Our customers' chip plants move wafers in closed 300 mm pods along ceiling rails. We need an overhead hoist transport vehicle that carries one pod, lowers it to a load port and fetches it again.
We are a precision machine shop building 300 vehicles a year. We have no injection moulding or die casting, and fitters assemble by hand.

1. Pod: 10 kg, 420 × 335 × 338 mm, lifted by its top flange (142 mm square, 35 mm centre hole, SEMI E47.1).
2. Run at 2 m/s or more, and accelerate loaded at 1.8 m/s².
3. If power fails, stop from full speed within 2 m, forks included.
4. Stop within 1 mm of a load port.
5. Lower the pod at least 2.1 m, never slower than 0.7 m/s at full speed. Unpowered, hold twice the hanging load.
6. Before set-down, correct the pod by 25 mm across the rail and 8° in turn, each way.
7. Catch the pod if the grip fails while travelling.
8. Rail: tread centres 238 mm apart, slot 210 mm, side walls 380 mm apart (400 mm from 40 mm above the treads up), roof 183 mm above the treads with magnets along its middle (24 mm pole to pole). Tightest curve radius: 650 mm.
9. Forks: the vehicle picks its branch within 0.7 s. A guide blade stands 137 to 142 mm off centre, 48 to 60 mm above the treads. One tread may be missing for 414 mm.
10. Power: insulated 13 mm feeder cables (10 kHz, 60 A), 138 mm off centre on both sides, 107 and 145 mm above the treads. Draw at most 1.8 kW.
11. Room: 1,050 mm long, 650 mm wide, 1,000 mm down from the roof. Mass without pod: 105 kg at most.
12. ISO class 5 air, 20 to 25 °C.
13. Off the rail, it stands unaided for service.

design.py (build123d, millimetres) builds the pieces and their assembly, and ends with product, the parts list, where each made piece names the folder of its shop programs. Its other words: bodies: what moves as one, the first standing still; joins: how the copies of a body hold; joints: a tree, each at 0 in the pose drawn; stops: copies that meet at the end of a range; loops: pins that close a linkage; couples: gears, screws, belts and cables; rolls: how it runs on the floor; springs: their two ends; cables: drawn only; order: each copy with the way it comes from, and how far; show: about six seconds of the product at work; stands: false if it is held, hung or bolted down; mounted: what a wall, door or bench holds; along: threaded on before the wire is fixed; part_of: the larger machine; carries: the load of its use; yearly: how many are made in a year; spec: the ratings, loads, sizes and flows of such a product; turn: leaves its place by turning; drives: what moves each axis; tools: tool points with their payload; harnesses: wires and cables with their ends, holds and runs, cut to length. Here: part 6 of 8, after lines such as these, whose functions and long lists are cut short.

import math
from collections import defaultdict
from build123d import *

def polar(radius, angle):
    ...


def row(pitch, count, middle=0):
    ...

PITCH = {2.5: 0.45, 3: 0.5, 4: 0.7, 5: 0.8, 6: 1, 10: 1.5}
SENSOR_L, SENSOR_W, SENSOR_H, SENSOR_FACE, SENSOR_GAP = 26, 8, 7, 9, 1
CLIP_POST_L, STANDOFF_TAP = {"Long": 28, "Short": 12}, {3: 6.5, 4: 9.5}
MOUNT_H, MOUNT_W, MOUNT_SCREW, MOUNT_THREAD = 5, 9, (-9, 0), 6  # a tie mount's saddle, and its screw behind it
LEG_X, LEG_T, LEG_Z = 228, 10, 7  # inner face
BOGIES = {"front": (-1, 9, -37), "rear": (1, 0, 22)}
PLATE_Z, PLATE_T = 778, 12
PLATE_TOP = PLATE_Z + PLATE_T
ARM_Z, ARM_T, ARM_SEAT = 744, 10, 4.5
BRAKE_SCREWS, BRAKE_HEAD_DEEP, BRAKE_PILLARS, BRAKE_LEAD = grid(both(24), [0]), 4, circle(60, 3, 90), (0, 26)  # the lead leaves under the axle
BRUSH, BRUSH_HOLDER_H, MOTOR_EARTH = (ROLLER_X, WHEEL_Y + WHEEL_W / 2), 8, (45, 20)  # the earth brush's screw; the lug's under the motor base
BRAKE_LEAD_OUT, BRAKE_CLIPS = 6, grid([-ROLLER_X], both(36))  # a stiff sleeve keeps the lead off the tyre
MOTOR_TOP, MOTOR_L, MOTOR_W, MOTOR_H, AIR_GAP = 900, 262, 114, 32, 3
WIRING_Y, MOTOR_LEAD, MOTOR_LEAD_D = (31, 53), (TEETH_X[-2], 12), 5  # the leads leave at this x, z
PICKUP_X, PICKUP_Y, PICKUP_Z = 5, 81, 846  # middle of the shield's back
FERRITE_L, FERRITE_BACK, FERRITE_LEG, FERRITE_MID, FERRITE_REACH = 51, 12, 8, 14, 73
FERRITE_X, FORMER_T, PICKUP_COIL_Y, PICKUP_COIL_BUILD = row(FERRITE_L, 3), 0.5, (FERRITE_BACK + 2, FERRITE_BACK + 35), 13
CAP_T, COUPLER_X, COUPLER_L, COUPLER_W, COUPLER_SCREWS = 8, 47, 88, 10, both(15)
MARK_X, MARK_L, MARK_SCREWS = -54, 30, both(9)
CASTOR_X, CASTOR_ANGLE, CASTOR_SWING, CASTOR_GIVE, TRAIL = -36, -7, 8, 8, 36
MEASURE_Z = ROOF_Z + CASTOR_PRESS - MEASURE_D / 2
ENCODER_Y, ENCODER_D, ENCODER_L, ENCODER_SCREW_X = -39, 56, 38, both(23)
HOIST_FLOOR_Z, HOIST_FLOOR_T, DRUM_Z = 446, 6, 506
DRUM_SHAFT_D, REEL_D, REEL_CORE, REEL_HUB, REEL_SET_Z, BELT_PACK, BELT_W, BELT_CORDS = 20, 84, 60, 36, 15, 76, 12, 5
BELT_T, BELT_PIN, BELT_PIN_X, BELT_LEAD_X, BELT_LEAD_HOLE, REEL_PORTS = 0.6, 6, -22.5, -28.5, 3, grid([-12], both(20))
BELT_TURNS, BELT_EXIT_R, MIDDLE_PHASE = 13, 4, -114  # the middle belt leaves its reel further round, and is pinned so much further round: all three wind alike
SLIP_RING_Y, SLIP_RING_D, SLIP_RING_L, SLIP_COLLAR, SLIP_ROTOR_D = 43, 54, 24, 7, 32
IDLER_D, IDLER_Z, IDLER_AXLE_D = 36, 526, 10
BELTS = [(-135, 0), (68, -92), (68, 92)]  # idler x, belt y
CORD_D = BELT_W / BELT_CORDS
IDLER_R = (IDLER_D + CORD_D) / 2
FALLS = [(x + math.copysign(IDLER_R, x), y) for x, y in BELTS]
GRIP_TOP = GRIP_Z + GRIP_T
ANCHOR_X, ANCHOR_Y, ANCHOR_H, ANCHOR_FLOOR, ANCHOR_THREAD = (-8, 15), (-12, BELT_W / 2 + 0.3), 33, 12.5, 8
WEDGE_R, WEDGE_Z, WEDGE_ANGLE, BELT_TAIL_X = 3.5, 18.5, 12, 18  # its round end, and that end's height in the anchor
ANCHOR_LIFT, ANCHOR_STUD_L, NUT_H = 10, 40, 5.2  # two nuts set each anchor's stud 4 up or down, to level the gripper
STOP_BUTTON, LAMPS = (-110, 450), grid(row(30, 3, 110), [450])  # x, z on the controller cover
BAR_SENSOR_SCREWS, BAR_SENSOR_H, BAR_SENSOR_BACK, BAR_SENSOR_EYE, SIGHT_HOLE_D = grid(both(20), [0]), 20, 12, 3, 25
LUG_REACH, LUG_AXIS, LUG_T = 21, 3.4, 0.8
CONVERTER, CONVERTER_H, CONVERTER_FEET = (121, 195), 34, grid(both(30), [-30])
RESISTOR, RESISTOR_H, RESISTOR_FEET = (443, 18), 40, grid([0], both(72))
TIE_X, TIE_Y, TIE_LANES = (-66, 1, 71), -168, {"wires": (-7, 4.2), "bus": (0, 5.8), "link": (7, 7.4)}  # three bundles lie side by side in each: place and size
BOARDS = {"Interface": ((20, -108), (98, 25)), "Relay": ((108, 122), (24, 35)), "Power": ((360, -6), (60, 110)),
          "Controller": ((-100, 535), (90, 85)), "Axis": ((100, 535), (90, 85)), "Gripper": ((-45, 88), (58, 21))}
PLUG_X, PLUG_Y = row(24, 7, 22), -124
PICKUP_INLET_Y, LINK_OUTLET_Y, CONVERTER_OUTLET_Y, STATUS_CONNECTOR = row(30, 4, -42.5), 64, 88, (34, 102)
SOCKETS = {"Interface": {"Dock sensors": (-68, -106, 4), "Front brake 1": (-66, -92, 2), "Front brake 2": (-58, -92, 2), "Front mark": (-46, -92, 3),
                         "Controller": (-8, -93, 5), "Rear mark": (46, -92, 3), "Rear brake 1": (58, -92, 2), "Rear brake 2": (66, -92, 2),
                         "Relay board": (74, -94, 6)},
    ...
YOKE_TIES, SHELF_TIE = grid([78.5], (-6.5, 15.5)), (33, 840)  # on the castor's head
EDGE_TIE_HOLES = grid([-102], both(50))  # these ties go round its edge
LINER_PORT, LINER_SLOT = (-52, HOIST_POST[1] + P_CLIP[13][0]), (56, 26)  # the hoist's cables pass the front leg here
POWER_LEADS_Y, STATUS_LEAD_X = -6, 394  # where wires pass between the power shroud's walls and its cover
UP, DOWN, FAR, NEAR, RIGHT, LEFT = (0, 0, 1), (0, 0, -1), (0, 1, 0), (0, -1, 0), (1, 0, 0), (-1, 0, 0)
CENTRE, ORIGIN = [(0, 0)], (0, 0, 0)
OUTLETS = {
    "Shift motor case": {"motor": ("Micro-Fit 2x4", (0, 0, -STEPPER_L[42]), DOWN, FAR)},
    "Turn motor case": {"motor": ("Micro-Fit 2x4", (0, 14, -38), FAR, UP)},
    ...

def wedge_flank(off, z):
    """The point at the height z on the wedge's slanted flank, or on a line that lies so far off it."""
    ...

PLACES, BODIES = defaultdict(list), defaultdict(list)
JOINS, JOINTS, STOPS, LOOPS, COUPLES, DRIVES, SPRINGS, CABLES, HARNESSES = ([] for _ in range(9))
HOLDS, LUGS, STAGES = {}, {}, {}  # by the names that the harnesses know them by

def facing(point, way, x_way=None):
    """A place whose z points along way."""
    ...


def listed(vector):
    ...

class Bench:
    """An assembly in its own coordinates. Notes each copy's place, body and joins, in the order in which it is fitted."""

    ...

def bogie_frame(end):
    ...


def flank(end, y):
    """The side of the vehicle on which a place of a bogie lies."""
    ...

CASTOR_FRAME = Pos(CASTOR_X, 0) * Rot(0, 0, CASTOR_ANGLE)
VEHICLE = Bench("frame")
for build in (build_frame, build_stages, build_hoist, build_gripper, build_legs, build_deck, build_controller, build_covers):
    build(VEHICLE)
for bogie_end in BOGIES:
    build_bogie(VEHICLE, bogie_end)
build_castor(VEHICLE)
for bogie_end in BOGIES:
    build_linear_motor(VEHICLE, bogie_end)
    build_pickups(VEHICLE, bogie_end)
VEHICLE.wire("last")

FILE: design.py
# ================================================================ belts
def belt_rise(x):
    """The slope toward the idler at x. The middle belt leaves the top of its reel; the outer two leave the bottom and rise."""
    high, apart = IDLER_Z - DRUM_Z, (BELT_PACK + CORD_D) / 2 + IDLER_R
    return 0 if x < 0 else math.degrees(math.atan2(high, x) + math.asin(apart / math.hypot(x, high)))


def belt_length(x):
    """For the belt whose idler is at x: up the reel's slot, wound, across, round the idler, down, round the wedge and out."""
    rise = belt_rise(x)
    turns = BELT_TURNS + (270 + MIDDLE_PHASE if x < 0 else 90 + rise) / 360
    wound = math.pi * turns * (REEL_CORE + BELT_T * turns)
    across = Vector(abs(x), IDLER_Z - DRUM_Z).dot(Vector(*polar(1, rise)))
    tail = math.pi * WEDGE_R + ANCHOR_H - WEDGE_Z + BELT_TAIL_X - wedge_flank(BELT_T, ANCHOR_H)[0]
    return round(REEL_CORE / 2 + BELT_PIN_X + wound + across + IDLER_R * math.radians(90 + rise) + IDLER_Z - GRIP_TOP - ANCHOR_LIFT - WEDGE_Z + tail)


def lay_belts():
    """From the reel over its idler down to the gripper."""
    pack = (BELT_PACK + CORD_D) / 2
    for (x, y), (fall, _) in zip(BELTS, FALLS):
        side, rise = math.copysign(1, x), belt_rise(x)
        u, w = polar(pack, 90 if x < 0 else rise - 90)
        way = [((u, DRUM_Z + w), rise)]
        for slope in sorted({rise, 0, -45, -90}, reverse=True):
            u, w = polar(IDLER_R, 90 + slope)
            way.append(((x + side * u, IDLER_Z + w), slope))
        for cord in row(CORD_D, BELT_CORDS, y):
            over = [["hoist", listed((u, cord, w)), listed((side * polar(1, slope)[0], 0, polar(1, slope)[1]))] for (u, w), slope in way]
            CABLES.append({"d": CORD_D, "finish": "#e8e4d4 plastic", "through": [*over, ["gripper", [fall, cord, GRIP_TOP + ANCHOR_LIFT + ANCHOR_H], list(DOWN)]]})


lay_belts()


# ================================================================ wiring
# Single wires are fine-stranded and PTFE-insulated: rated 600 V, and shedding nothing in a cleanroom. Each bears the fuse before it.
SENSOR_WIRE, MOTOR_WIRE, SUPPLY_WIRE, POWER_WIRE = "AWG26 PTFE", "AWG24 PTFE", "AWG22 PTFE", "1.5 mm2 PTFE"
BUS_PAIR, DATA_CABLE, ENCODER_CABLE = "1x2x0.14 twisted pair robot cable", "2x2x0.25 twisted pair cable", "4x0.14 screened robot cable"
NET_COLOURS = {"+24V": "brown", "SAFE": "orange", "GND": "black", "PE": "green-yellow", "DRIVES": "red", "SWITCHED": "red", "CONVERTER": "red", "FEED": "red"}
OTHER_COLOURS = ("white", "yellow", "violet", "grey", "green", "pink", "blue", "red")
SIGNAL_AMPS, SENSOR_AMPS, GEARMOTOR_AMPS, BRAKE_AMPS, STEPPER_AMPS, PHASE_AMPS, LINK_AMPS, PICKUP_AMPS = 0.02, 0.05, 0.5, 0.33, 1, 2.3, 5.4, 8.7
MARKED, COIL_END = "by the markers on its wires", 1.5 * FERRITE_L + PICKUP_COIL_BUILD


class Harness:
    """Notes one harness, which is laid at a stage of the order."""

    def __init__(self, name, stage):
        self.name, self.when, self.ends, self.holds = name, {}, {}, {}
        self.card = {"name": name, "after": STAGES[stage], "ends": self.ends, "holds": self.holds, "runs": [], "wires": [], "cables": []}
        HARNESSES.append(self.card)

    def later(self, stage):
        """What is noted from here on is plugged or tied at this stage."""
        self.when = {"after": STAGES[stage]}

    def end(self, name, **words):
        self.ends[name] = {**words, **self.when}

    def board(self, board, *refs, **words):
        for ref in refs:
            self.end(f"{board} {ref}", board=f"{board} board-1", ref=ref, **words)

    def socket(self, name, copy, outlet=None, **words):
        piece, number = copy.rsplit("-", 1)
        (plug, at, out, along), unit = OUTLETS[piece][outlet or name], Bench(None, PLACES[piece][int(number) - 1])
        self.end(name, on=copy, by=plug, at=unit.point(*at), out=unit.way(out), row=unit.way(along), **words)

    def lead(self, name, copy, at, out, by="lead", **words):
        """at and out are in the piece's own coordinates."""
        piece, number = copy.rsplit("-", 1)
        unit = Bench(None, PLACES[piece][int(number) - 1])
        self.end(name, on=copy, by=by, at=unit.point(*at), out=unit.way(out), **words)

    def sensor(self, name, number, tail):
        """A proximity sensor, whose lead leaves the end that tail points to."""
        self.lead(name, f"Proximity sensor-{number}", (tail[0] * SENSOR_L / 2, 0, SENSOR_H / 2), tail)

    def lug(self, name, on):
        self.lead(name, LUGS[name], (LUG_REACH, 0, LUG_AXIS), RIGHT, "ring M4", drawn=LUGS[name])
        self.ends[name]["on"] = on

    def splice(self, name, at, along, body="frame"):
        self.end(name, by="splice", at=at, along=along, body=body)

    def hold(self, name, at, along, **holder):
        """A tie, a tape or, without a holder, a breakout."""
        self.holds[name] = {**holder, "at": at, "along": along, **(self.when if holder else {})}

    def share(self, name, aside):
        """A tie mount on which it lies beside another harness."""
        mount = HOLDS[name]
        self.hold(name, listed(Vector(mount["at"]) + Vector(UP).cross(Vector(mount["along"])) * aside), mount["along"], tie=mount["tie"])

    def run(self, *via, cover=None):
        for name in via:
            if isinstance(name, str) and name in HOLDS and name not in self.holds:
                self.holds[name] = {**HOLDS[name], **self.when}
        self.card["runs"].append({"via": via, "cover": cover} if cover else via)

    def join(self, kind, start, end, *cores, colour=None, **words):
        """Single wires of a size, or a cable. A core is its net, its pin at each end (none at a splice) and its amps, if it is no signal."""
        rows = [(net, a, b, colour or NET_COLOURS.get(net, OTHER_COLOURS[k % len(OTHER_COLOURS)]), *(amps or [SIGNAL_AMPS])) for k, (net, a, b, *amps) in enumerate(cores)]
        if "cable" in kind:
            self.card["cables"].append({"kind": kind, "from": start, "to": end, "cores": [[net, str(a), str(b), *rest] for net, a, b, *rest in rows], **words})
        else:
            self.card["wires"] += [[net, f"{start}.{a}" if a else start, f"{end}.{b}" if b else end, f"{kind} {tint}", amps] for net, a, b, tint, amps in rows]


def couple(name, plug, at, way, first, second, **words):
    """A plug pair in line: the second harness leaves it along way, the first against it."""
    for harness, other, out in ((first, second, [-w for w in way]), (second, first, way)):
        harness.end(name, by=plug, at=at, out=out, mates=f"{other.name}.{name}", **words)


def straight(*nets, amps=()):
    """Cores from each pin to the pin of the same number; an empty net leaves its pin free."""
    return [(net, pin, pin, dict(amps).get(net, SIGNAL_AMPS)) for pin, net in enumerate(nets, 1) if net]


def along_tray(*holds):
    """Drawn nearly taut from tie to tie."""
    via = [holds[0]]
    for before, hold in zip(holds, holds[1:]):
        via += [abs(HOLDS[hold]["at"][0] - HOLDS[before]["at"][0]) + 0.5, hold]
    return via


def marker(harness, plug, tip):
    """The white marker on the wires of a plug of the interface board; gives its end."""
    x = PLUG_X[int(plug[1:]) - 1]
    harness.board("Interface", plug, keyed=MARKED)
    harness.hold(f"{plug} marker", (x + tip[0], PLUG_Y + tip[1], 697), listed(Vector(*tip).normalized()))
    harness.run(f"Interface {plug}", 37, (x + tip[0] / 4, PLUG_Y + tip[1] / 4, 694), f"{plug} marker", cover="white shrink")
    return f"{plug} marker"


def join_gear_motor(harness, plug, name, sensors):
    """A gear motor and its two end sensors, on one plug of the interface board. Two splices share out the sensors' supply and the ground."""
    harness.join(MOTOR_WIRE, plug, "motor", ("SAFE", 3, 1, GEARMOTOR_AMPS), (f"{name}_RUN", 8, 3), (f"{name}_WAY", 4, 4), (f"{name}_PULSE", 7, 5))
    harness.join(MOTOR_WIRE, "ground splice", "motor", ("GND", None, 2, GEARMOTOR_AMPS))
    join_sensors(harness, plug, (1, 2), GEARMOTOR_AMPS, zip(sensors, (f"{name}_END_A", f"{name}_END_B"), (5, 6)))


def join_sensors(harness, plug, supply_pins, other_amps, sensors):
    """Two sensors (end, net, pin of the plug) that take their supply from splices."""
    for splice, net, pin, at_sensor, amps in zip(("supply splice", "ground splice"), ("+24V", "GND"), supply_pins, (1, 2), (0, other_amps)):
        harness.join(MOTOR_WIRE, plug, splice, (net, pin, None, 2 * SENSOR_AMPS + amps))
    for sensor, net, pin in sensors:
        harness.join(SENSOR_WIRE, "supply splice", sensor, ("+24V", None, 1, SENSOR_AMPS))
        harness.join(SENSOR_WIRE, "ground splice", sensor, ("GND", None, 2, SENSOR_AMPS))
        harness.join(SENSOR_WIRE, plug, sensor, (net, pin, 3), colour="violet" if pin % 2 else "white")


def stepper_cores(name, pins):
    """The four phases and the encoder's four lines, from these pins of a board to the motor's pins 1 to 8."""
    nets = [f"{name}_{line}" for line in ("B2", "B1", "A1", "A2", "QA", "QB")] + ["+3V3", "GND"]
    return [(net, pin, k + 1, STEPPER_AMPS if k < 4 else SIGNAL_AMPS) for k, (net, pin) in enumerate(zip(nets, pins))]


def join_stage(harness, name, motor_plug, home_plug):
    cores = stepper_cores(name, range(1, 9))
    harness.join(MOTOR_WIRE, motor_plug, "motor", *cores[:4])
    harness.join(ENCODER_CABLE, motor_plug, "motor", *cores[4:])
    harness.join(SENSOR_WIRE, home_plug, "home sensor", *straight("+24V", "GND", f"{name}_HOME"))


class OnBogie:
    """Places on a bogie: x toward its nose, y toward the vehicle's far side. Its copies are counted as the front bogie's first."""

    def __init__(self, end):
        self.side, self.index, self.bench = BOGIES[end][0], list(BOGIES).index(end), VEHICLE.within(bogie_frame(end))
        self.plate = f"Bogie plate-{self.index + 1}"
        self.flanks = [(flank(end, y), self.side * y, 2 * self.index + k + 1) for k, y in enumerate((1, -1))]  # name, sign of y, number of the copy there

    def __call__(self, x, y, z):
        return self.bench.point(x, self.side * y, z)

    def way(self, x, y, z):
        return self.bench.way(Vector(x, self.side * y, z).normalized())


def wire_motor_tails(end, travel):
    """The potted motor's two tails end in plugs on the bogie plate, so that the cables of the loop can be renewed."""
    on, x, z = OnBogie(end), MOTOR_LEAD[0], MOTOR_LEAD[1]
    for (name, y, _), out, kind, plug in zip(on.flanks, (FAR, NEAR), ("phases", "halls"), ("Mini-Fit 2x2", "Micro-Fit 2x4")):
        tail, pair, inward = Harness(f"{end.title()} motor {kind}", "last"), f"{end} {kind}", on.way(*LEFT)
        tail.lead("motor", f"Motor potting-{on.index + 1}", (x, out[1] * MOTOR_W / 2, z), out)
        tail.hold("marker start", on(112, 69 * y, 869), on.way(4, 0, -3))
        tail.hold("marker end", on(128, 69 * y, 857), on.way(4, 0, -3))
        tail.run("motor", 32, on(98, 68 * y, 877), "marker start", cover="sleeve")
        tail.run("marker start", 20, "marker end", cover="white shrink" if end == "rear" else "shrink")
        if name == "far":
            couple(pair, plug, on(112, 52, 797), inward, tail, travel, on=on.plate)
            tail.run("marker end", 99, on(150, 62, 830), on(152, 54, 805), pair, cover="sleeve")
            travel.run(pair, {"phases": 39.5, "halls": 42.5}[kind], f"{end} trunk tie")
        else:
            couple(pair, plug, on(124, 36, 797), inward, tail, travel, on=on.plate)
            tail.hold("nose tie", on(168, 0, PLATE_TOP + 2.5), on.way(*FAR), tie=on.plate)
            tail.run("marker end", 117, on(152, -60, 828), on(166, -32, 798), "nose tie", 63, on(163, 27, 795), pair, cover="sleeve")
            travel.run(pair, {"phases": 53.5, "halls": 55.5}[kind], on(88, 41, 796.5), f"{end} trunk tie")
        if kind == "phases":
            cores = straight(*[f"{end.upper()}_{phase}" for phase in "UVW"], "PE")
            cores = [(*core[:3], PHASE_AMPS) for core in cores[:3]] + cores[3:]
            tail.lug(f"{end} motor earth", f"Motor base-{on.index + 1}")
            tail.run(f"{end} motor earth", 83, on(80, 32 * y, 853), on(112, 62 * y, 855), "marker end")
            tail.join("0.75 mm2 PTFE", "motor", pair, *cores[:3])
            tail.join("0.75 mm2 PTFE", f"{end} motor earth", pair, ("PE", 1, 4))
            travel.join("4x0.5 screened robot cable", pair, f"drive {pair}", *cores)
        else:
            cores = straight(*[f"{end.upper()}_{line}" for line in ("HALL_SUPPLY", "HALL_U", "HALL_V", "HALL_W", "HALL_GND", "THERMAL_A", "THERMAL_B")])
            tail.join(SENSOR_WIRE, "motor", pair, *cores)
            travel.join("7x0.14 screened robot cable", pair, f"drive {pair}", *cores)


def wire_travel():
    """Motor, Hall and coupler cables and the earth bond of each bogie: one loop over the swivel, inside the rail's slot."""
    travel = Harness("Travel", "body")
    travel.socket("couplers", "Modem-1")
    travel.run("travel", 103, (250, 100, 674), (274, 130, 680), "couplers")
    travel.run("travel", 140, (250, 95, 659), (275, 100, 644), (300, 98, 629), "travel, under")
    for k, outlet in enumerate(("front halls", "rear halls", "front phases", "rear phases")):
        travel.socket(f"drive {outlet}", "Travel servo drive-1", outlet, keyed=MARKED)
    travel.run("travel, under", 183, (385, 86, 620), (418, 66, 582), (410, 44, 542), "drive front halls")
    travel.run("travel, under", 219, (390, 88, 619), (430, 70, 568), (416, 45, 519), "drive rear halls")
    travel.run("travel, under", 259, (395, 91, 617), (441, 76, 552), (424, 47, 491), "drive front phases")
    travel.run("travel, under", 298, (398, 95, 615), (450, 84, 538), (428, 50, 461), "drive rear phases")
    travel.run("front travel loop, link", 113, (62, 58, 698), "link tie", 108, (165, 61, 692), (192, 77, 672), "travel", cover="braid")
    travel.run("rear travel loop, link", 129, (160, 32, 698), (182, 62, 684), (196, 78, 669), "travel", cover="braid")
    for end in BOGIES:
        travel.lug(f"{end} bond", "Deck-1")
    travel.run("front travel loop, link", 93, (36, 52, 697), (52, 35, 680), (49, 28, 659), "front bond")
    travel.run("travel", 40, (238, 95, 658), "rear bond")

    travel.later("last")
    travel.run("front travel loop, bogie", 246, (-120, 60, 822), (-90, 62, 790), (-74, 58, 740), (-40, 52, 704), "front travel loop, link", cover="braid")
    travel.run("rear travel loop, bogie", 265, (115, 47, 824), (75, 42, 800), (58, 35, 762), (72, 27, 718), (100, 23, 700), "rear travel loop, link", cover="braid")
    for end in BOGIES:
        on, loop = OnBogie(end), f"{end} travel loop, bogie"
        wire_motor_tails(end, travel)
        travel.run(f"{end} trunk tie", 123, on(5, 47, 811), loop, cover="braid")
        travel.lug(f"{end} bogie earth", on.plate)
        travel.run(f"{end} bogie earth", 94, on(-63, 40, 795), on(-42, 48, 802), on(-30, 46, 816), loop)
        travel.join(POWER_WIRE, f"{end} bogie earth", f"{end} bond", ("PE", 1, 1))
        for name, y, number in on.flanks:
            # Its lead keeps to the plane of the pickup's middle leg, between the rail's feeders, and close to the coil's end
            lead, pair = Harness(f"{end.title()} {name} coupler", "last"), f"{end} {name} coupler"
            lead.lead("coupler", f"Signal coupler-{number}", (COUPLER_L / 2 - 2, 0, 0), NEAR)
            lead.hold("coil tape", on(PICKUP_X + COIL_END + 1.3, 114 * y, PICKUP_Z - 4), on.way(*FAR), by="tape", on=f"Pickup coil-{number}")
            couple(pair, "Micro-Fit 2x1", on(120, 64 * y, 795), on.way(*LEFT), lead, travel, on=on.plate)
            lead.run("coupler", 49, "coil tape", 50, on(98, 95 * y, 840), on(102, 81 * y, 835), f"{pair} tie", 84, on(110, 80 * y, 808), on(134, 83 * y, 802), on(146, 71 * y, 797), pair)
            lead.join(BUS_PAIR, "coupler", pair, *straight(f"COUPLER_{number}A", f"COUPLER_{number}B"), d=2.4)
            travel.join("2x0.14 screened robot cable", pair, "couplers", (f"COUPLER_{number}A", 1, number), (f"COUPLER_{number}B", 2, number + 4))
        travel.run(f"{end} far coupler", 54, on(87, 55, 795), f"{end} trunk tie")
        travel.run(f"{end} near coupler", 95, on(83, -56, 795), on(62, -30, 796), f"{end} cross tie", 144, on(49, 27, 802), on(14, 42, 819), loop)

        brush = Harness(f"{end.title()} brush", f"{end} bogie")
        brush.lead("brush", f"Earth brush-{on.index + 1}", (8, -7, -BRUSH_HOLDER_H / 2), NEAR)
        brush.lug(f"{end} brush earth", on.plate)
        at = on.bench.point
        brush.hold("arm tie", at(98, 70, ARM_Z + ARM_T / 2), on.bench.way(FAR), tie=f"Guide frame-{on.index + 1}")
        brush.run("brush", 46, at(94, 96, 741), "arm tie", 53, at(104, 52, 755), at(108, 54, 771), f"{end} brush earth")
        brush.join(POWER_WIRE, "brush", f"{end} brush earth", ("PE", 1, 1))


def wire_bogie(end):
    """The 24 V loom of a bogie: branch motor, its end sensors, both brakes and the mark sensor."""
    on, loom = OnBogie(end), Harness(f"{end.title()} bogie", f"{end} bogie")
    side, letter, body, loop = on.side, end[0].upper(), f"{end} bogie", f"{end} loom, bogie"
    plug, mark_plug, brake_plugs = {"front": ("J1", "J15", ("J9", "J10")), "rear": ("J7", "J16", ("J11", "J12"))}[end]
    loom.socket("motor", f"Gear motor case-{on.index + 3}")
    loom.splice("supply splice", on(-28, -43, 821), on.way(*RIGHT), body)
    loom.splice("ground splice", on(-2, -40, 816), on.way(*RIGHT), body)
    loom.run(loop, 28, "supply splice", 28, "ground splice", 91, on(35, -22, 820), on(58, -2, 827), "motor", cover="braid")
    loom.run("ground splice", 143, on(14, -42, 806), on(4, -44, 795), on(-24, -35, 794), on(-45, -20, 794), on(-68, -9, 794), f"{end} loom tie", cover="braid")
    for k, (name, y, number) in enumerate(on.flanks):
        edge, brake, sensor = f"{name} edge tie", f"{name} brake", f"{name} end sensor"
        loom.hold(edge, on(-109.5, EDGE_TIE_HOLES[1][1] * y, PLATE_Z + PLATE_T / 2), on.way(*FAR), tie=on.plate)
        loom.run(f"{end} loom tie", 65, on(-106, 7 * y, 793), on(-112, 26 * y, 787), edge, cover="sleeve")
        loom.sensor(sensor, 14 + 2 * on.index - k, LEFT)
        loom.run(sensor, 36, on(-107, 68 * y, 775), on(-111, 61 * y, 782), edge)
        loom.lead(brake, f"Wheel brake case-{number}", (*BRAKE_LEAD, -BRAKE_LEAD_OUT), DOWN)
        loom.run(brake, 109, on(-8, 74 * y, 735), on(-46, 48 * y, 739), f"{end} {brake} clip", 89, on(-104, 50 * y, 745), on(-116, 66 * y, 768), on(-113, 62 * y, 784), edge, cover="sleeve")
        loom.join(MOTOR_WIRE, f"Interface {brake_plugs[k]}", brake, (f"BRAKE_{number - 1}", 1, 1, BRAKE_AMPS), ("SAFE", 2, 2, BRAKE_AMPS))

    loom.later("last")
    loom.lead("mark sensor", f"Mark sensor-{on.index + 1}", (-MARK_L / 2, 2, 0), LEFT)
    loom.hold("coil tape", on(PICKUP_X - COIL_END - 1.3, -114, PICKUP_Z - 5), on.way(*FAR), by="tape", on=f"Pickup coil-{1 + 3 * on.index}")
    loom.run("mark sensor", 61, on(-76, -158, 846), on(-80, -140, 844), on(-85, -130, 842), "coil tape", 111, on(-92, -92, 830), on(-100, -90, 795), on(-112, -72, 787), "near edge tie", cover="sleeve")
    loom.run(loop, 215, (side * 115, -38, 819), (side * 82, -26, 780), (side * 66, -18, 730), (side * 62, -30, 700), f"{end} loom, link", cover="braid")
    loom.board("Interface", mark_plug, *brake_plugs, keyed=MARKED)
    for ref, x in zip((mark_plug, *brake_plugs), (46, *(58, 66)[::side])):
        loom.run(f"{end} loom, link", 56, (side * (x + 62) / 2, -81, 693), (side * x, -91, 681), f"Interface {ref}")
    way = {"front": (119, (-80, -152, 696), (-84, -128, 698), (-74, -92, 700)), "rear": (140, (124, -150, 696), (120, -124, 698), (78, -92, 700))}[end]
    loom.run(marker(loom, plug, (14 * side, -24)), *way, f"{end} loom, link", cover="braid")
    join_gear_motor(loom, f"Interface {plug}", f"BRANCH_{letter}", ("near end sensor", "far end sensor"))
    loom.join(SENSOR_WIRE, f"Interface {mark_plug}", "mark sensor", ("+24V", 3, 1, SENSOR_AMPS), ("GND", 2, 2, SENSOR_AMPS), (f"MARK_{letter}", 1, 3))


def wire_power():
    """Each pickup's blue pair crosses its swivel in a loop of its own, and is plugged behind the clip. The pairs are twisted, as they carry 10 kHz."""
    power, inlet = Harness("Power", "body"), Harness("Rear near inlet", "body")
    over_wall = 701.5
    for end in BOGIES:
        on = OnBogie(end)
        for name, y, number in on.flanks:
            pickup, pair, side = Harness(f"{end.title()} {name} pickup", "last"), f"{end} {name} pickup", on.side
            ref = {"rear near": 1, "front near": 2, "front far": 3, "rear far": 4}[f"{end} {name}"]
            trunk, cores = inlet if ref == 1 else power, [(f"AC_{leg}{ref}", pin, pin, PICKUP_AMPS) for pin, leg in enumerate("AB", 1)]
            pickup.end("coil", on=f"Pickup coil-{number}", by="lead", at=on(PICKUP_X - COIL_END, 104 * y, PICKUP_Z + 3), out=on.way(*LEFT))
            couple(pair, "Mega-Fit 2x1", (side * 165, 84 * y, 694), (side, 0, 0), pickup, trunk)
            pickup.run("coil", 55, on(-97, 96 * y, 849), on(-94, 80 * y, 841), f"{pair} tie", 200, on(-106, 77 * y, 798), (side * 68, 78 * y, 755), (side * 84, 82 * y, 703),
                       f"{pair} clip", 27, pair, cover="twisted")
            pickup.join(POWER_WIRE, "coil", pair, *cores, colour="blue")
            trunk.board("Power", f"J{ref}", keyed=MARKED)
            trunk.join(POWER_WIRE, pair, f"Power J{ref}", *cores, colour="blue")
    inlet.run("rear near pickup", 69, (205, -78, 680), "rear feeder", 112, (262, -78, 664), (282, -90, 696), (298, -93, over_wall), "Power J1", cover="twisted")
    power.run("front near pickup", 147, (-202, -74, 682), (-185, -63, 664), (-146, -56, 659), (-131, -36, 657), "near feeder", 149, (-124, 25, 657), (-92, 60, 657), "power 1", cover="twisted")
    power.run("front far pickup", 112, (-202, 74, 682), (-185, 61, 664), "far feeder", 102, (-85, 68, 657), "power 1", cover="twisted")
    power.run("power 1", 91, "power 2", 99, "power 3", 86, "power 4", 61, (257, 42, 658), (267, 26, 658), "inlets", cover="braid")
    power.run("rear far pickup", 139, (215, 76, 693), (248, 55, 686), (266, 30, 667), "inlets", cover="twisted")
    for ref, y, length in zip(("J2", "J3", "J4"), PICKUP_INLET_Y[1:], (134, 104, 92)):
        y += BOARDS["Power"][0][1]
        power.run("inlets", length, (270, min(y + 16, -8), 667), (281, y, 695), (298, y, over_wall), f"Power {ref}", cover="twisted")

    power.board("Power", "J5", keyed=MARKED)
    for lug in ("left plus", "right minus"):
        power.lug(lug, "Terminal block-1")
    power.run("power 4", 106, (260, 53, 664), (281, 57, 695), (298, 58, over_wall), "Power J5", cover="twisted")
    power.run("power 1", 82, (-78, 82, 657), "plus wire", 124, (-138, 122, 658), (-144, 165, 660), (-146, 186, 672), "left plus")
    power.run("power 1", 125, (-58, 77, 661), (-68, 94, 672), (-60, 125, 688), (-54, 149, 684), "right minus")
    power.join(POWER_WIRE, "Power J5", "left plus", ("DRIVES", 2, 1, LINK_AMPS))
    power.join(POWER_WIRE, "Power J5", "right minus", ("GND", 1, 1, LINK_AMPS))

    for name, net, lugs, units, *via in (
        ("Contactor feed", "DRIVES", ("right plus", "contactor feed"), ("Terminal block-1", "Contactor-1"), 42, (-55, 194, 678), (-50, 208, 685)),
        ("Contactor load", "SWITCHED", ("contactor load", "right switched"), ("Contactor-1", "Terminal block-1"),
         149, (36, 207, 685), (33, 198, 664), (18, 192, 654), (-35, 178, 654), (-52, 173, 667)),
        ("Deck earth", "PE", ("right earth", "deck earth"), ("Terminal block-1", "Deck-1"), 64, (-56, 131, 675), (-57, 108, 668), (-60, 101, 658)),
    ):
        jumper = Harness(name, "body")
        for lug, unit in zip(lugs, units):
            jumper.lug(lug, unit)
        jumper.run(lugs[0], *via, lugs[1])
        jumper.join(POWER_WIRE, *lugs, (net, 1, 1, SIGNAL_AMPS if net == "PE" else LINK_AMPS))

    feed = Harness("Drive feed", "body")
    feed.socket("supply", "Hoist servo drive-1", keyed=MARKED)
    for lug in ("left switched", "left minus", "left earth"):
        feed.lug(lug, "Terminal block-1")
    feed.run("left switched", 90, (-158, 166, 676), (-182, 146, 667), "hoist feed 1")
    feed.run("left minus", 82, (-160, 152, 675), (-183, 142, 665), "hoist feed 1")
    feed.run("left earth", 78, (-160, 141, 674), (-184, 139, 662), "hoist feed 1")
    feed.run("hoist feed 1", 79, (-219, 94, 659), "hoist feed 2", 134, (-258, 38, 655), (-278, 29, 636), (-290, 27, 600), "supply", cover="braid")
    cores = straight("SWITCHED", "GND", "PE", amps={"SWITCHED": LINK_AMPS, "GND": LINK_AMPS})
    for lug, (net, _, pin, amps) in zip(("left switched", "left minus", "left earth"), cores):
        feed.join(POWER_WIRE, lug, "supply", (net, 1, pin, amps))

    converter = Harness("Converter feed", "body")
    converter.board("Power", "J6", keyed=MARKED)
    converter.socket("input", "Converter-1")
    converter.run("Power J6", 132, (298, 83, over_wall), (280, 90, 698), (256, 112, 686), (238, 132, 664), "converter feed", 89, (213, 180, 665), (197, 204, 668), "input", cover="grey sleeve")
    converter.join("0.75 mm2 PTFE", "Power J6", "input", ("CONVERTER", 2, 1, 0.6), ("GND", 1, 3, 0.6))

    status = Harness("Link status", "body")
    status.board("Power", "J7")
    status.socket("status", "Modem-1")
    status.run("Power J7", 102, (STATUS_LEAD_X, 101, 692), (396, 114, over_wall), (403, 131, 698), (410, 146, 685), "status", cover="blue sleeve")
    status.join(MOTOR_WIRE, "Power J7", "status", *straight("GOOD_E", "GOOD_C"))

    resistor = Harness("Braking resistor", "body")
    resistor.lead("leads", "Braking resistor-1", (0, 78, RESISTOR_H / 2), FAR)
    resistor.socket("resistor", "Travel servo drive-1", keyed=MARKED)
    resistor.run("leads", 116, (443, 114, 662), (442, 114, 640), (441, 95, 633), "resistor clip", 150, (437, 22, 622), (425, 15, 578), (404, 15, 537), "resistor", cover="grey sleeve")
    resistor.join(POWER_WIRE, "leads", "resistor", ("RESISTOR_A", 1, 1, 1.1), ("RESISTOR_B", 2, 2, 1.1))
    resistor.join(SUPPLY_WIRE, "leads", "resistor", ("THERMOSTAT_A", 3, 3), ("THERMOSTAT_B", 4, 4))

def wire_drives():
    """The DC link and the network go on from the hoist drive to the travel drive: the black cables along the near side."""
    link, bus = Harness("DC link", "body"), Harness("Drive bus", "body")
    for harness, lane, aside, (start, end) in ((link, "link", 3.6, ("link", "supply")), (bus, "bus", -3.6, ("bus out", "bus"))):
        harness.socket("hoist drive", "Hoist servo drive-1", start, keyed=MARKED)
        harness.socket("travel drive", "Travel servo drive-1", end)
        for mount in ("link, front", "link, corner", "link, rear", "link, under"):
            harness.share(mount, aside)
        harness.run(*along_tray(f"front {lane}", f"{lane} 1", f"{lane} 2", f"{lane} 3", f"rear {lane}"))
    link.run("hoist drive", 216, (-351, 22, 612), (-322, 10, 655), (-268, -10, 666), "link, front", 95, (-231, -106, 661), "link, corner", 91, (-165, -157, 658), "front link")
    bus.run("hoist drive", 184, (-330, 16, 606), (-310, 0, 646), (-270, -20, 661), "link, front", 101, (-238, -109, 661), "link, corner", 95, (-167, -164, 658), "front bus")
    link.run("rear link", 109, (156, -150, 657), (183, -121, 659), "link, rear", 142, (246, -103, 657), (275, -102, 644), (302, -101, 631), "link, under",
             301, (392, -98, 618), (438, -70, 545), (425, -21, 458), "travel drive")
    bus.run("rear bus", 112, (160, -157, 657), (186, -128, 659), "link, rear", 141, (247, -110, 657), (275, -109, 644), (302, -108, 631), "link, under",
            255, (400, -104, 626), (448, -62, 590), (415, -14, 541), "travel drive")
    link.join("3x1.5 cable", "hoist drive", "travel drive", *straight("SWITCHED", "GND", "PE", amps={"SWITCHED": LINK_AMPS, "GND": LINK_AMPS}))
    bus.join("2x2x0.34 screened twisted pair cable", "hoist drive", "travel drive", *straight(*DRIVE_NETS))


def wire_castor():
    """The encoder gives the travel drive speed and place, and on straight track the pole sensors count the magnets to check it.
    Neither commutates: in a curve the castor runs 33 inside the track, so each motor is commutated by its own Hall switches."""
    castor, feedback, at = Harness("Castor", "last"), Harness("Feedback", "body"), VEHICLE.within(CASTOR_FRAME).point
    castor.end("encoder", on="Encoder case-1", by="lead", at=at(TRAIL + ENCODER_D / 2 - 1, ENCODER_Y - ENCODER_L + 1, MEASURE_Z), out=listed(Vector(2, -1).normalized()))
    castor.board("Pole sensor", "J1")
    castor.hold("post tie", (CASTOR_X + 13.3, -11.4, 712), UP, tie="Castor post-1")
    castor.run("encoder", 99, at(80, -77, 872), at(94, -61, 874), at(92, -41, 876), at(82, -22, 877), "yoke 1", YOKE_TIES[1][1] - YOKE_TIES[0][1], "yoke 2",
               254, at(76, 44, 868), at(66, 56, 835), (14, 30, 785), (-16, -5, 745), "post tie")
    castor.run("Pole sensor J1", 120, at(30, 87, 876), at(32, 80, 857), at(33, 46, 864), at(33, 24, 859), "shelf tie",
               150, at(33, 24, 810), (-8, 8, 775), (-22, -10, 742), "post tie")
    encoder = straight("ENCODER_SUPPLY", "ENCODER_GND", "ENCODER_A", "ENCODER_B", "ENCODER_INDEX")
    poles = straight("+24V", "U", "V", "W", "GND")
    for pair, plug, y, outlet, down, on in (("encoder pair", "Micro-Fit 2x4", -12, "encoder", 68, 79), ("pole pair", "Micro-Fit 2x3", -30, "poles", 71, 70)):
        couple(pair, plug, (28, y, 672), RIGHT, castor, feedback)
        castor.run("post tie", down, (-13, (y - 12) / 2, 683), pair)
        feedback.socket(outlet, "Travel servo drive-1")
        feedback.run(pair, on, (70, (y - 56) / 2, 663), "feedback 1")
    feedback.run("feedback 1", 125, (160, -82, 659), "feedback 2", 138, (248, -92, 657), (275, -92, 644), (302, -88, 631), "feedback, under")
    feedback.run("feedback, under", 217, (385, -78, 621), (425, -45, 570), (410, -12, 522), "poles")
    feedback.run("feedback, under", 267, (392, -84, 620), (452, -55, 555), (445, -15, 496), "encoder")
    castor.join("5x0.14 grey screened robot cable", "encoder", "encoder pair", *encoder)
    castor.join("5x0.14 grey robot cable", "Pole sensor J1", "pole pair", *poles)
    feedback.join("5x0.14 screened cable", "encoder pair", "encoder", *encoder)
    feedback.join("5x0.14 screened cable", "pole pair", "poles", *poles)


def wire_leg(end):
    """From the interface board along the tray and down the leg's outer face, under its cover."""
    leg, index, side = Harness(f"{end.title()} leg", "body"), list(BOGIES).index(end), BOGIES[end][0]
    x, y, plug = side * (LEG_X + LEG_T + MOUNT_H + 2), TIE_Y + TIE_LANES["wires"][0], ("J3", "J5")[index]
    foot = f"{end} leg 6"
    if end == "front":
        leg.run(marker(leg, "J3", (-14, -24)), 77, (-32, -168, 679), (-50, y, 661), "wires 1")
        leg.run(marker(leg, "J4", (3, -26)), 65, (24, -170, 677), (14, y, 661), "wires 2", 68, "wires 1", 55, "front wires")
        leg.socket("scanner", "Obstacle scanner-1")
        leg.run(foot, 105, (-256, 8, 154), (-290, 14, 146), "scanner", cover="sleeve")
        leg.join(MOTOR_WIRE, "Interface J4", "scanner", ("+24V", 1, 1, 0.17), ("GND", 2, 2, 0.17), ("NEAR_ZONE", 5, 3), ("FAR_ZONE", 6, 4))
    else:
        leg.run(marker(leg, "J5", (6, -26)), 62, (53, -170, 677), (59, y, 661), "wires 3", 50, "rear wires", cover="sleeve")
    leg.splice("supply splice", (x, 5, 238), UP)
    leg.splice("ground splice", (x, 5, 208), UP)
    leg.run(f"{end} wires", 149, (side * 180, -178, 654), (side * LEG_X, -186, 648), (x, -188, 636), f"{end} leg 1", 141, f"{end} leg 2", 144, (x, -184, 385), (x, -177, 358),
            f"{end} leg 3", 136, f"{end} leg 4", 98, (x, -4, 344), (x, 5, 320), f"{end} leg 5", 35, "supply splice", 31, "ground splice", 37, foot, cover="braid")
    leg.socket("motor", f"Gear motor case-{index + 1}")
    leg.run(foot, 66, (side * 250, -3, 152), (side * 258, -17, 132), "motor", cover="sleeve")
    for k, name in enumerate(("inner sensor", "outer sensor")[::side]):
        leg.sensor(name, 9 + 2 * index + k, RIGHT)
    leg.run(foot, 130, (side * 247, -8, 152), (side * 247, -20, 128), "inner sensor", cover="sleeve")
    leg.run(foot, 138, (side * 256, -6, 154), (side * 271, -20, 130), "outer sensor", cover="sleeve")
    join_gear_motor(leg, f"Interface {plug}", f"GUARD_{end[0].upper()}", ("inner sensor", "outer sensor"))


def wire_controller():
    """All that enters the controller's first slot, and the wires under its cover."""
    control, net = Harness("Controller", "body"), Harness("Drive network", "body")
    control.board("Controller", "J3", "J5")
    control.board("Interface", "J13")
    control.hold("link crossing", (-6, -68, 696), FAR)
    control.run("Interface J13", 43, (-8, -88, 688), "link crossing")
    control.run(marker(control, "J2", (4, 26)), 35, "link crossing", cover="sleeve")
    control.run("link crossing", 104, (-4, -48, 684), (-2, -32, 662), "interface link", 112, (3, 42, 654), (3, 58, 643), (2, 78, 633), "interface link, under",
                109, (-44, 162, 627), (-63, 190, 629), "controller slot", cover="sleeve")
    control.run("controller slot", 101, (-62, 246, 628), (-56, 270, 616), (-55, 266, 598), "Controller J5")
    control.join(BUS_PAIR, "Interface J13", "Controller J5", ("CAN_L", 2, 2), ("CAN_H", 4, 4))
    control.join(MOTOR_WIRE, "Interface J13", "Controller J5", ("GND", 3, 3))
    control.lead("look-down sensor", "Look-down sensor-1", (0, BAR_SENSOR_BACK, -BAR_SENSOR_H / 2), FAR)
    control.run("controller slot", 114, (-58, 244, 632), (-28, 248, 630), (-4, 236, 622), "look-down tie", 90, (3, 244, 580), (8, 265, 550), "look-down clip",
                131, (13, 272, 470), (28, 291, 434), "look-down sensor", cover="sleeve")
    control.join(SENSOR_WIRE, "Interface J2", "look-down sensor", ("+24V", 1, 1, SENSOR_AMPS), ("GND", 2, 2, SENSOR_AMPS), ("BELOW", 5, 3))

    couple("network pair", "Mini-Fit 2x2", (-242, 182, 657), LEFT, control, net, on="Deck-1")
    control.run("Controller J3", 102, (-80, 266, 598), (-78, 270, 616), (-70, 246, 628), "controller slot", 59, (-74, 195, 632), "drive net, under",
                123, (-139, 175, 631), (-153, 159, 634), (-162, 152, 646), (-171, 163, 656), (-186, 175, 657), "drive net 1", 31.5, "network pair")
    control.join(f"blue {DATA_CABLE}", "Controller J3", "network pair", *[(name, pin, pin) for pin, name in enumerate(DRIVE_NETS, 1)])
    net.socket("bus in", "Hoist servo drive-1", keyed=MARKED)
    net.run("network pair", 125, (-276, 168, 657), (-258, 132, 657), "drive net 2", 147, (-262, 62, 656), (-294, 42, 634), (-312, 28, 596), "bus in")
    net.join(f"blue {DATA_CABLE}", "network pair", "bus in", *straight(*DRIVE_NETS))

    modem = Harness("Modem link", "body")
    modem.board("Controller", "J4")
    modem.socket("host", "Modem-1")
    modem.share("modem, under", -2)
    modem.run("Controller J4", 128, (-65, 268, 599), (-55, 268, 620), (-46, 242, 629), (-36, 220, 631), "modem slot", 144, (36, 210, 620), (90, 200, 619), "modem, under",
              134, (166, 198, 631), (184, 196, 644), (202, 190, 656), "modem link", 54, (274, 163, 667), "host")
    modem.join(f"grey {DATA_CABLE}", "Controller J4", "host", *straight("+24V", "GND", "MODEM_A", "MODEM_B", amps={"+24V": 0.13, "GND": 0.13}))

    reader = Harness("Barcode reader", "body")
    reader.socket("reader", "Barcode reader-1")
    reader.run(marker(reader, "J6", (14, -24)), 91, (88, -174, 686), (64, -191, 675), "reader", cover="twisted")
    reader.join(MOTOR_WIRE, "Interface J6", "reader", ("+24V", 1, 1, 0.13), ("GND", 2, 2, 0.13), ("READER_A", 4, 3), ("READER_B", 8, 4))

    jumper = Harness("Board link", "body")
    jumper.board("Controller", "J1")
    jumper.board("Axis", "J2")
    jumper.run("Controller J1", 83, (-18, 270, 590), (18, 270, 590), "Axis J2", cover="twisted")
    jumper.join(SUPPLY_WIRE, "Controller J1", "Axis J2", *straight("+24V", "GND", "STOP_A", "STOP_B", "MONITOR", "GND", "CAN_H", "CAN_L", amps={"+24V": 0.5, "GND": 0.25}))

    optical = Harness("Optical link", "body")
    optical.board("Controller", "J6")
    optical.lead("link", "Optical link-1", (0, BAR_SENSOR_BACK, -BAR_SENSOR_H / 2), FAR)
    optical.run("link", 139, (-31, 296, 427), (-24, 298, 456), (-14, 274, 494), "optical link clip", 149, (-20, 272, 558), (-56, 291, 575), (-91, 280, 575), "Controller J6")
    optical.join("20x0.14 grey cable", "Controller J6", "link", *straight("+24V", "GND", "CONT", "COMPT", "BUSY", "TR_REQ", "AM_AVBL", "CS_1", "CS_0", "VALID", "GND", "ES",
                                                                           "HO_AVBL", "VS_1", "VS_0", "READY", "VA", "U_REQ", "L_REQ", "GND", amps={"+24V": 0.09}))

    # The wires to the cover have the slack to be plugged while it is held off
    stop, (x, z) = Harness("Stop button", "body"), STOP_BUTTON
    stop.board("Controller", "J2")
    stop.lead("button", "Stop button-1", (0, 0, -35), DOWN, "screw")
    stop.run("Controller J2", 150, (x - 10, 272, z + 32), (x - 45, 280, z + 20), (x - 40, 276, z - 12), (x - 6, 280, z - 3), "button", cover="sleeve")
    stop.join(SUPPLY_WIRE, "Controller J2", "button", *[(*core[:3], SENSOR_AMPS) for core in straight("+24V", "STOP_A", "PERMIT", "STOP_B")])
    for k, (x, z) in enumerate(LAMPS, 1):
        lamp = Harness(f"Lamp {k}", "body")
        lamp.board("Axis", f"J{k + 3}", keyed=MARKED)
        lamp.lead("lamp", f"Status lamp-{k}", (0, 0, -22), DOWN)
        lamp.run(f"Axis J{k + 3}", 150, (x, 268, z + 40), (x, 288, z + 62), (x, 302, z + 40), (x, 296, z + 8), "lamp", cover="twisted")
        lamp.join(SENSOR_WIRE, f"Axis J{k + 3}", "lamp", *straight("+24V", f"LAMP_{k}"))


def wire_relay_board(stage):
    """The 24 V supply. Each outlet has a short tail with a white plug pair, where the equipment that it feeds parts from the deck's."""
    supply = Harness("24 V supply", "body")
    supply.board("Relay", "J4")
    supply.lead("output", "Converter-1", (-3, -19, CONVERTER_H), UP)
    supply.run("output", 59, (114, 168, 695), (100, 150, 693), "Relay J4", cover="sleeve")
    supply.join("AWG16 PTFE", "output", "Relay J4", ("FEED", 1, 1, 6), ("GND", 2, 3, 6))

    coil, interface = Harness("Contactor coil", "body"), Harness("Interface supply", "body")
    coil.lead("coil", "Contactor-1", (32, 43, 8), RIGHT)
    interface.board("Interface", "J8")
    for ref, harness, end, pair, plug, at, way, cores, *via in (
        ("J1", stage, "Axis J1", "control pair", "Mini-Fit 1x6", (89, 187, 688), RIGHT,
         straight("+24V", "SAFE", "STOP_A", "GND", "MONITOR", "STOP_B", amps={"+24V": 0.9, "SAFE": 1.5, "GND": 2.4}), 131, (85, 108, 692), (63, 140, 697), (54, 172, 694), (60, 186, 689)),
        ("J2", interface, "Interface J8", "interface pair", "Mini-Fit 2x2", (68, 124, 657), (0.17, -0.98, 0),
         straight("+24V", "SAFE", "", "GND", amps={"+24V": 0.6, "SAFE": 2.3, "GND": 2.9}), 93, (90, 119, 687), (75, 138, 682), (64, 156, 668)),
        ("J3", coil, "coil", "coil pair", "Mini-Fit 2x1", (52, 192, 657), (-0.4, 0.92, 0),
         [("COIL", 2, 1, 0.24), ("GND", 4, 2, 0.24)], 92, (90, 135, 692), (75, 153, 688), (64, 167, 666)),
    ):
        tail = Harness(f"Relay {ref} tail", "body")
        tail.board("Relay", ref, keyed="by the plug pair that ends its tail")
        couple(pair, plug, at, way, tail, harness, on="Converter-1" if ref == "J1" else "Deck-1")
        tail.run(f"Relay {ref}", *via, pair)
        tail.join(SUPPLY_WIRE, f"Relay {ref}", pair, *cores)
        harness.join(SUPPLY_WIRE, pair, end, *[(net, pin, pin, amps) for net, _, pin, amps in cores])
    coil.run("coil", 91, (39, 174, 690), (44, 196, 686), (43, 219, 672), "coil pair", cover="grey sleeve")
    interface.run("interface pair", 22, "supply 1", 97, (75, 68, 667), "supply 2", 110, (76, -38, 671), (75, -70, 675), (74, -86, 682), "Interface J8", cover="sleeve")
    stage.board("Axis", "J1")
    stage.share("modem, under", 2.5)
    stage.run("control pair", 41, "converter tie", 135, (166, 185, 688), (180, 184, 670), (179, 184, 640), (162, 190, 632), "modem, under", 47, (103, 196, 631), "stage slot",
              98, (93, 246, 629), (90, 266, 615), (87, 264, 595), "Axis J1", cover="sleeve")


def wire_stages():
    """A level U under the deck takes up the side shift; the slip ring's wires hang in a bow that takes up the turn."""
    shift = Harness("Shift", "body")
    shift.board("Axis", "J7", "J9", keyed=MARKED)
    shift.socket("motor", "Shift motor case-1")
    shift.sensor("home sensor", 1, RIGHT)
    shift.run("motor", 115, (-158, 150, 606), (-125, 160, 622), "shift", 145, (-30, 162, 634), (12, 168, 634), (33, 188, 632), "shift slot",
              120, (36, 247, 632), (41, 272, 622), (51, 272, 601), "Axis J7", cover="braid")
    shift.run("home sensor", 84, (-137, 143, 633), (-115, 158, 631), "shift", cover="sleeve")
    shift.run("shift slot", 131, (34, 246, 628), (31, 272, 602), (33, 266, 565), "Axis J9", cover="sleeve")
    join_stage(shift, "SHIFT", "Axis J7", "Axis J9")

    stage = Harness("Stage", "body")
    stage.board("Axis", "J3", "J8", "J10", keyed=MARKED)
    stage.socket("motor", "Turn motor case-1")
    stage.sensor("home sensor", 2, RIGHT)
    stage.lead("slip ring", "Slip ring stator-1", (SLIP_RING_D / 2, 0, SLIP_RING_L / 2), RIGHT)
    stage.run("motor", 138, (78, -5, 597), (66, 40, 601), (73, 62, 604), "turn", 85, (110, 61, 606), (117, 40, 607), "stage loop, stage", cover="braid")
    stage.run("home sensor", 76, (50, 87, 608), (72, 71, 606), "turn", cover="sleeve")
    stage.run("slip ring", 92, (48, 55, 498), (62, 55, 468), "slip ring clip", 255, (126, 55, 463), (150, 62, 510), (140, 70, 570), (124, 50, 599), "stage loop, stage", cover="braid")
    stage.run("stage loop, stage", 280, (119, -46, 604), (162, -88, 600), (205, -46, 602), "stage loop, deck", 150, (202, 92, 608), (174, 138, 625), "stage",
              75, (103, 183, 630), "stage slot", cover="braid")
    stage.run("stage slot", 123, (94, 247, 632), (88, 273, 622), (76, 273, 601), "Axis J8")
    stage.run("stage slot", 145, (90, 250, 628), (70, 282, 622), (45, 274, 596), "Axis J3", cover="braid")
    stage.run("stage slot", 101, (97, 246, 629), (101, 268, 614), (99, 265, 594), "Axis J10", cover="sleeve")
    join_stage(stage, "TURN", "Axis J8", "Axis J10")
    cores = straight(*[net for nets, _ in BELT_PAIRS for net in nets], amps={"+24V": 0.3, "SAFE": STEPPER_AMPS, "GND": STEPPER_AMPS})
    stage.join(SUPPLY_WIRE, "Axis J3", "slip ring", *cores[:4])
    stage.join(BUS_PAIR, "Axis J3", "slip ring", *cores[4:])
    wire_relay_board(stage)


def wire_hoist():
    """An upright U beside the front leg takes up both the shift and the turn."""
    hoist, low, high = Harness("Hoist", "hoist"), "hoist loop, hoist", "hoist loop, leg"
    hoist.socket("power", "Hoist motor case-1")
    hoist.socket("encoder", "Hoist motor case-1")
    hoist.sensor("slow sensor", 3, LEFT)
    hoist.sensor("home sensor", 4, LEFT)
    hoist.run("power", 130, (-190, -22, 481), (-202, 12, 467), low)
    hoist.run("encoder", 179, (-186, -64, 498), (-207, -10, 474), low)
    hoist.run("slow sensor", 124, (-182, -36, 456), (-200, 5, 457), low, cover="sleeve")
    hoist.run("home sensor", 58, (8, -74, 454), "floor 1", 137, (-85, -48, 454), "floor 2", 120, (-180, -20, 455), (-198, 10, 458), low, cover="sleeve")

    hoist.later("body")
    hoist.run(low, 280, (-204, 104, 461), (-205, 154, 515), (-206, 98, 569), high, cover="braid")
    hoist.hold("leg breakout", (-250, -58, LINER_PORT[1]), LEFT)
    hoist.socket("drive power", "Hoist servo drive-1", "motor", exit=NEAR)
    hoist.socket("drive encoder", "Hoist servo drive-1", "encoder", exit=NEAR)
    hoist.run(high, 116, (-208, -18, LINER_PORT[1]), (-LEG_X, *LINER_PORT), "leg breakout", cover="braid")
    hoist.run("leg breakout", 91, (-293, -44, 567), "drive power")
    hoist.run("leg breakout", 143, (-298, -66, 573), (-337, -52, 575), "drive encoder")
    hoist.join("6x0.5 screened robot cable", "drive power", "power", *straight("HOIST_U", "HOIST_V", "HOIST_W", "PE", "HOIST_BRAKE_A", "HOIST_BRAKE_B",
               amps={"HOIST_U": 2.6, "HOIST_V": 2.6, "HOIST_W": 2.6, "HOIST_BRAKE_A": 0.3, "HOIST_BRAKE_B": 0.3}))
    hoist.join("8x0.14 screened robot cable", "drive encoder", "encoder", *straight(*[f"HOIST_{line}" for line in ("5V", "0V", "DATA", "NOT_DATA", "CLOCK", "NOT_CLOCK")]))

    hoist.board("Interface", "J14")
    hoist.splice("ground splice", (-114, -109, 659), RIGHT)
    hoist.splice("supply splice", (-90, -108, 668), (0.8, 0, 0.6))
    hoist.run(high, 128, (-203, -8, 582), (-210, -42, 622), "dock, under", 110, (-200, -100, 631), (-176, -113, 633), (-164, -114, 645), (-154, -111, 655), "dock",
              25, "ground splice", 27, "supply splice", 33, (-75, -107, 679), "Interface J14", cover="sleeve")
    join_sensors(hoist, "Interface J14", (4, 3), 0, (("home sensor", "HOME", 1), ("slow sensor", "SLOW", 2)))


def wire_belts():
    """Each belt carries one pair: from the slip ring's rotor to its inner end, and from its tail to the gripper board."""
    at, ring = VEHICLE.within(facing((0, 0, DRUM_Z), FAR)).point, (SLIP_ROTOR_D + DRUM_SHAFT_D) / 4
    for name, belt, (nets, amps), angle, way, *via in (
        ("Middle", "Middle hoist belt-1", BELT_PAIRS[0], 180 + MIDDLE_PHASE, 1, 36, at(11.6, 26, 16), at(8, 18, 25)),
        ("Near", "Hoist belt-1", BELT_PAIRS[1], 235, 1, 49, at(-28, 0, -73), at(-16, -5, -59), "shaft tie", 88, at(-12, -19, -16), at(-12, -20, 12), at(-9, -15, 25)),
        ("Far", "Hoist belt-2", BELT_PAIRS[2], 180, -1, 27, at(-27, 0, 79), at(-17, 0, 76)),
    ):
        pair = Harness(f"{name} reel", "drum")
        pair.lead("belt", belt, (BELT_LEAD_X, 0, way * BELT_W / 2), (0, 0, way), "solder")
        pair.lead("rotor", "Slip ring rotor-1", (*polar(ring, angle), -SLIP_COLLAR if way > 0 else SLIP_RING_L + 1), (0, 0, -way))
        if "shaft tie" in via:
            pair.hold("shaft tie", at(*polar(DRUM_SHAFT_D / 2 + 1, 220), -45), FAR, tie="Drum shaft-1")
        pair.run("belt", *via, "rotor")
        pair.join(MOTOR_WIRE, "belt", "rotor", *[(*core[:3], amps) for core in straight(*nets)])


def wire_gripper():
    """The wires keep to the plate's rim, outside the chucks' travel."""
    near, far, seated = (Harness(f"Gripper {name}", "gripper") for name in ("near side", "far side", "seat"))
    for harness, name, number in ((near, "middle belt", 1), (near, "near belt", 2), (far, "far belt", 3)):
        harness.lead(name, f"Belt end-{number}", (BELT_TAIL_X, 0, ANCHOR_H + BELT_T / 2), RIGHT, "solder", row=FAR)
    near.board("Gripper", "J1", "J2")
    near.board("Gripper", "J4", "J5", "J7", keyed=MARKED)
    near.sensor("open sensor", 8, RIGHT)
    near.sensor("closed sensor", 7, LEFT)
    near.lead("empty sensor", "Proximity sensor-5", (3 - SENSOR_L / 2, 0, SENSOR_H), UP)
    near.run("near belt", 72, (122, -91, 423), (138, -85, 402), "gripper 1", 94, "gripper 2", 86, "gripper 3", 88, (-104, -70, 391), (-120, -54, 391), "gripper 4", 76, "gripper 5")
    near.run("open sensor", 50, (136, -68, 388), (138, -76, 390), "gripper 1")
    near.run("closed sensor", 31, (41, -72, 389), "gripper 2")
    near.run("empty sensor", 98, (0, -42, 399), (-2, -64, 397), (-24, -74, 393), "gripper 3")
    near.run("middle belt", 65, (-126, 4, 421), (-122, 18, 398), "gripper 5")
    near.hold("board breakout", (-104, 68, 412), (0.8, 0.3, 0.5))
    near.run("gripper 5", 44, (-118, 58, 397), "board breakout")
    for start, ref, socket, length in (("board", "J1", "Belt 1", 33), ("board", "J2", "Belt 2", 43), ("sensor", "J7", "Sensor 4", 29), ("sensor", "J5", "Sensor 2", 45),
                                       ("sensor", "J4", "Sensor 1", 54)):
        x, y, _ = SOCKETS["Gripper"][socket]
        near.run(f"{start} breakout", length, (x - 4, y - 1, 415), f"Gripper {ref}")
    near.hold("sensor breakout", (-56, 69, 419), RIGHT)
    near.run("board breakout", 50, "sensor breakout")
    near.join(MOTOR_WIRE, "middle belt", "Gripper J1", *straight("+24V", "GND", amps={"+24V": 0.3, "GND": 0.3}))
    near.join(MOTOR_WIRE, "near belt", "Gripper J2", *straight("SAFE", "SAFE", "GND", "GND", amps=dict.fromkeys(("SAFE", "GND"), STEPPER_AMPS / 2)))

    seated.board("Gripper", "J6", keyed=MARKED)
    seated.sensor("seated sensor", 6, RIGHT)
    seated.run("seated sensor", 72, (-4, 52, 414), (-22, 68, 424), (-29, 75, 417), "Gripper J6")
    for harness, ref, net in ((near, "J4", "OPEN"), (near, "J5", "CLOSED"), (seated, "J6", "SEATED"), (near, "J7", "EMPTY")):
        harness.join(SENSOR_WIRE, f"Gripper {ref}", f"{net.lower()} sensor", *straight("+24V", "GND", net))

    far.board("Gripper", "J3", "J8")
    far.socket("motor", "Grip motor case-1")
    far.run("far belt", 74, (122, 91, 423), (140, 79, 402), "gripper 6", cover="twisted")
    far.run("motor", 73, (151, 48, 404), (142, 67, 393), "gripper 6", 73, "gripper 7", 73, (26, 76, 398), (10, 85, 416), "Gripper J8", cover="braid")
    far.run("gripper 7", 144, (26, 73, 402), (0, 78, 425), (-48, 84, 424), (-62, 78, 415), "Gripper J3", cover="twisted")
    far.join(MOTOR_WIRE, "far belt", "Gripper J3", *straight("GND", "CAN_L", "GND", "CAN_H"))
    far.join(MOTOR_WIRE, "Gripper J8", "motor", *stepper_cores("GRIP", range(8, 0, -1)))


DRIVE_NETS = ("STOP_B", "GND", "DRIVES_A", "DRIVES_B")
BELT_PAIRS = ((("+24V", "GND"), 0.3), (("SAFE", "GND"), STEPPER_AMPS), (("CAN_H", "CAN_L"), SIGNAL_AMPS))  # middle, near, far
for lay in (wire_belts, wire_hoist, wire_gripper, wire_stages, wire_controller, wire_drives, wire_power, wire_travel, wire_castor):
    lay()
for bogie_end in BOGIES:
    wire_leg(bogie_end)
    wire_bogie(bogie_end)


# ================================================================ what each piece is
AL, SHEET, STAINLESS, COVER = "aluminium 6061-T6", "aluminium 5052-H32", "stainless steel 303", "ABS V0"
BLUE, WHITE, BLACK, DARK = "#5b93dc plastic", "#eeeeea plastic", "black plastic", "#48484b plastic"


def made(material, finish, *names, **words):
    return {name: {"folder": name.lower().replace(" ", "_"), "material": material, "finish": finish, **words} for name in names}


def bought(what, finish, material, grams, **words):
    return {"bought": what, "finish": finish, "material": material, "grams": grams, **words}


def thread(d, start, end, spots=CENTRE, male=False, pitch=None):
    return [{"male": male, "d": d, "pitch": pitch or PITCH[d], "from": [*spot, start], "to": [*spot, end]} for spot in spots]


def standoff(d, length, stud, grams):
    return bought(f"hexagon standoff M{d} x {length}, male and female", "nickel", "brass C360", grams,
                  threads=thread(d, 0, -stud, male=True) + thread(d, length, length - STANDOFF_TAP[d]))
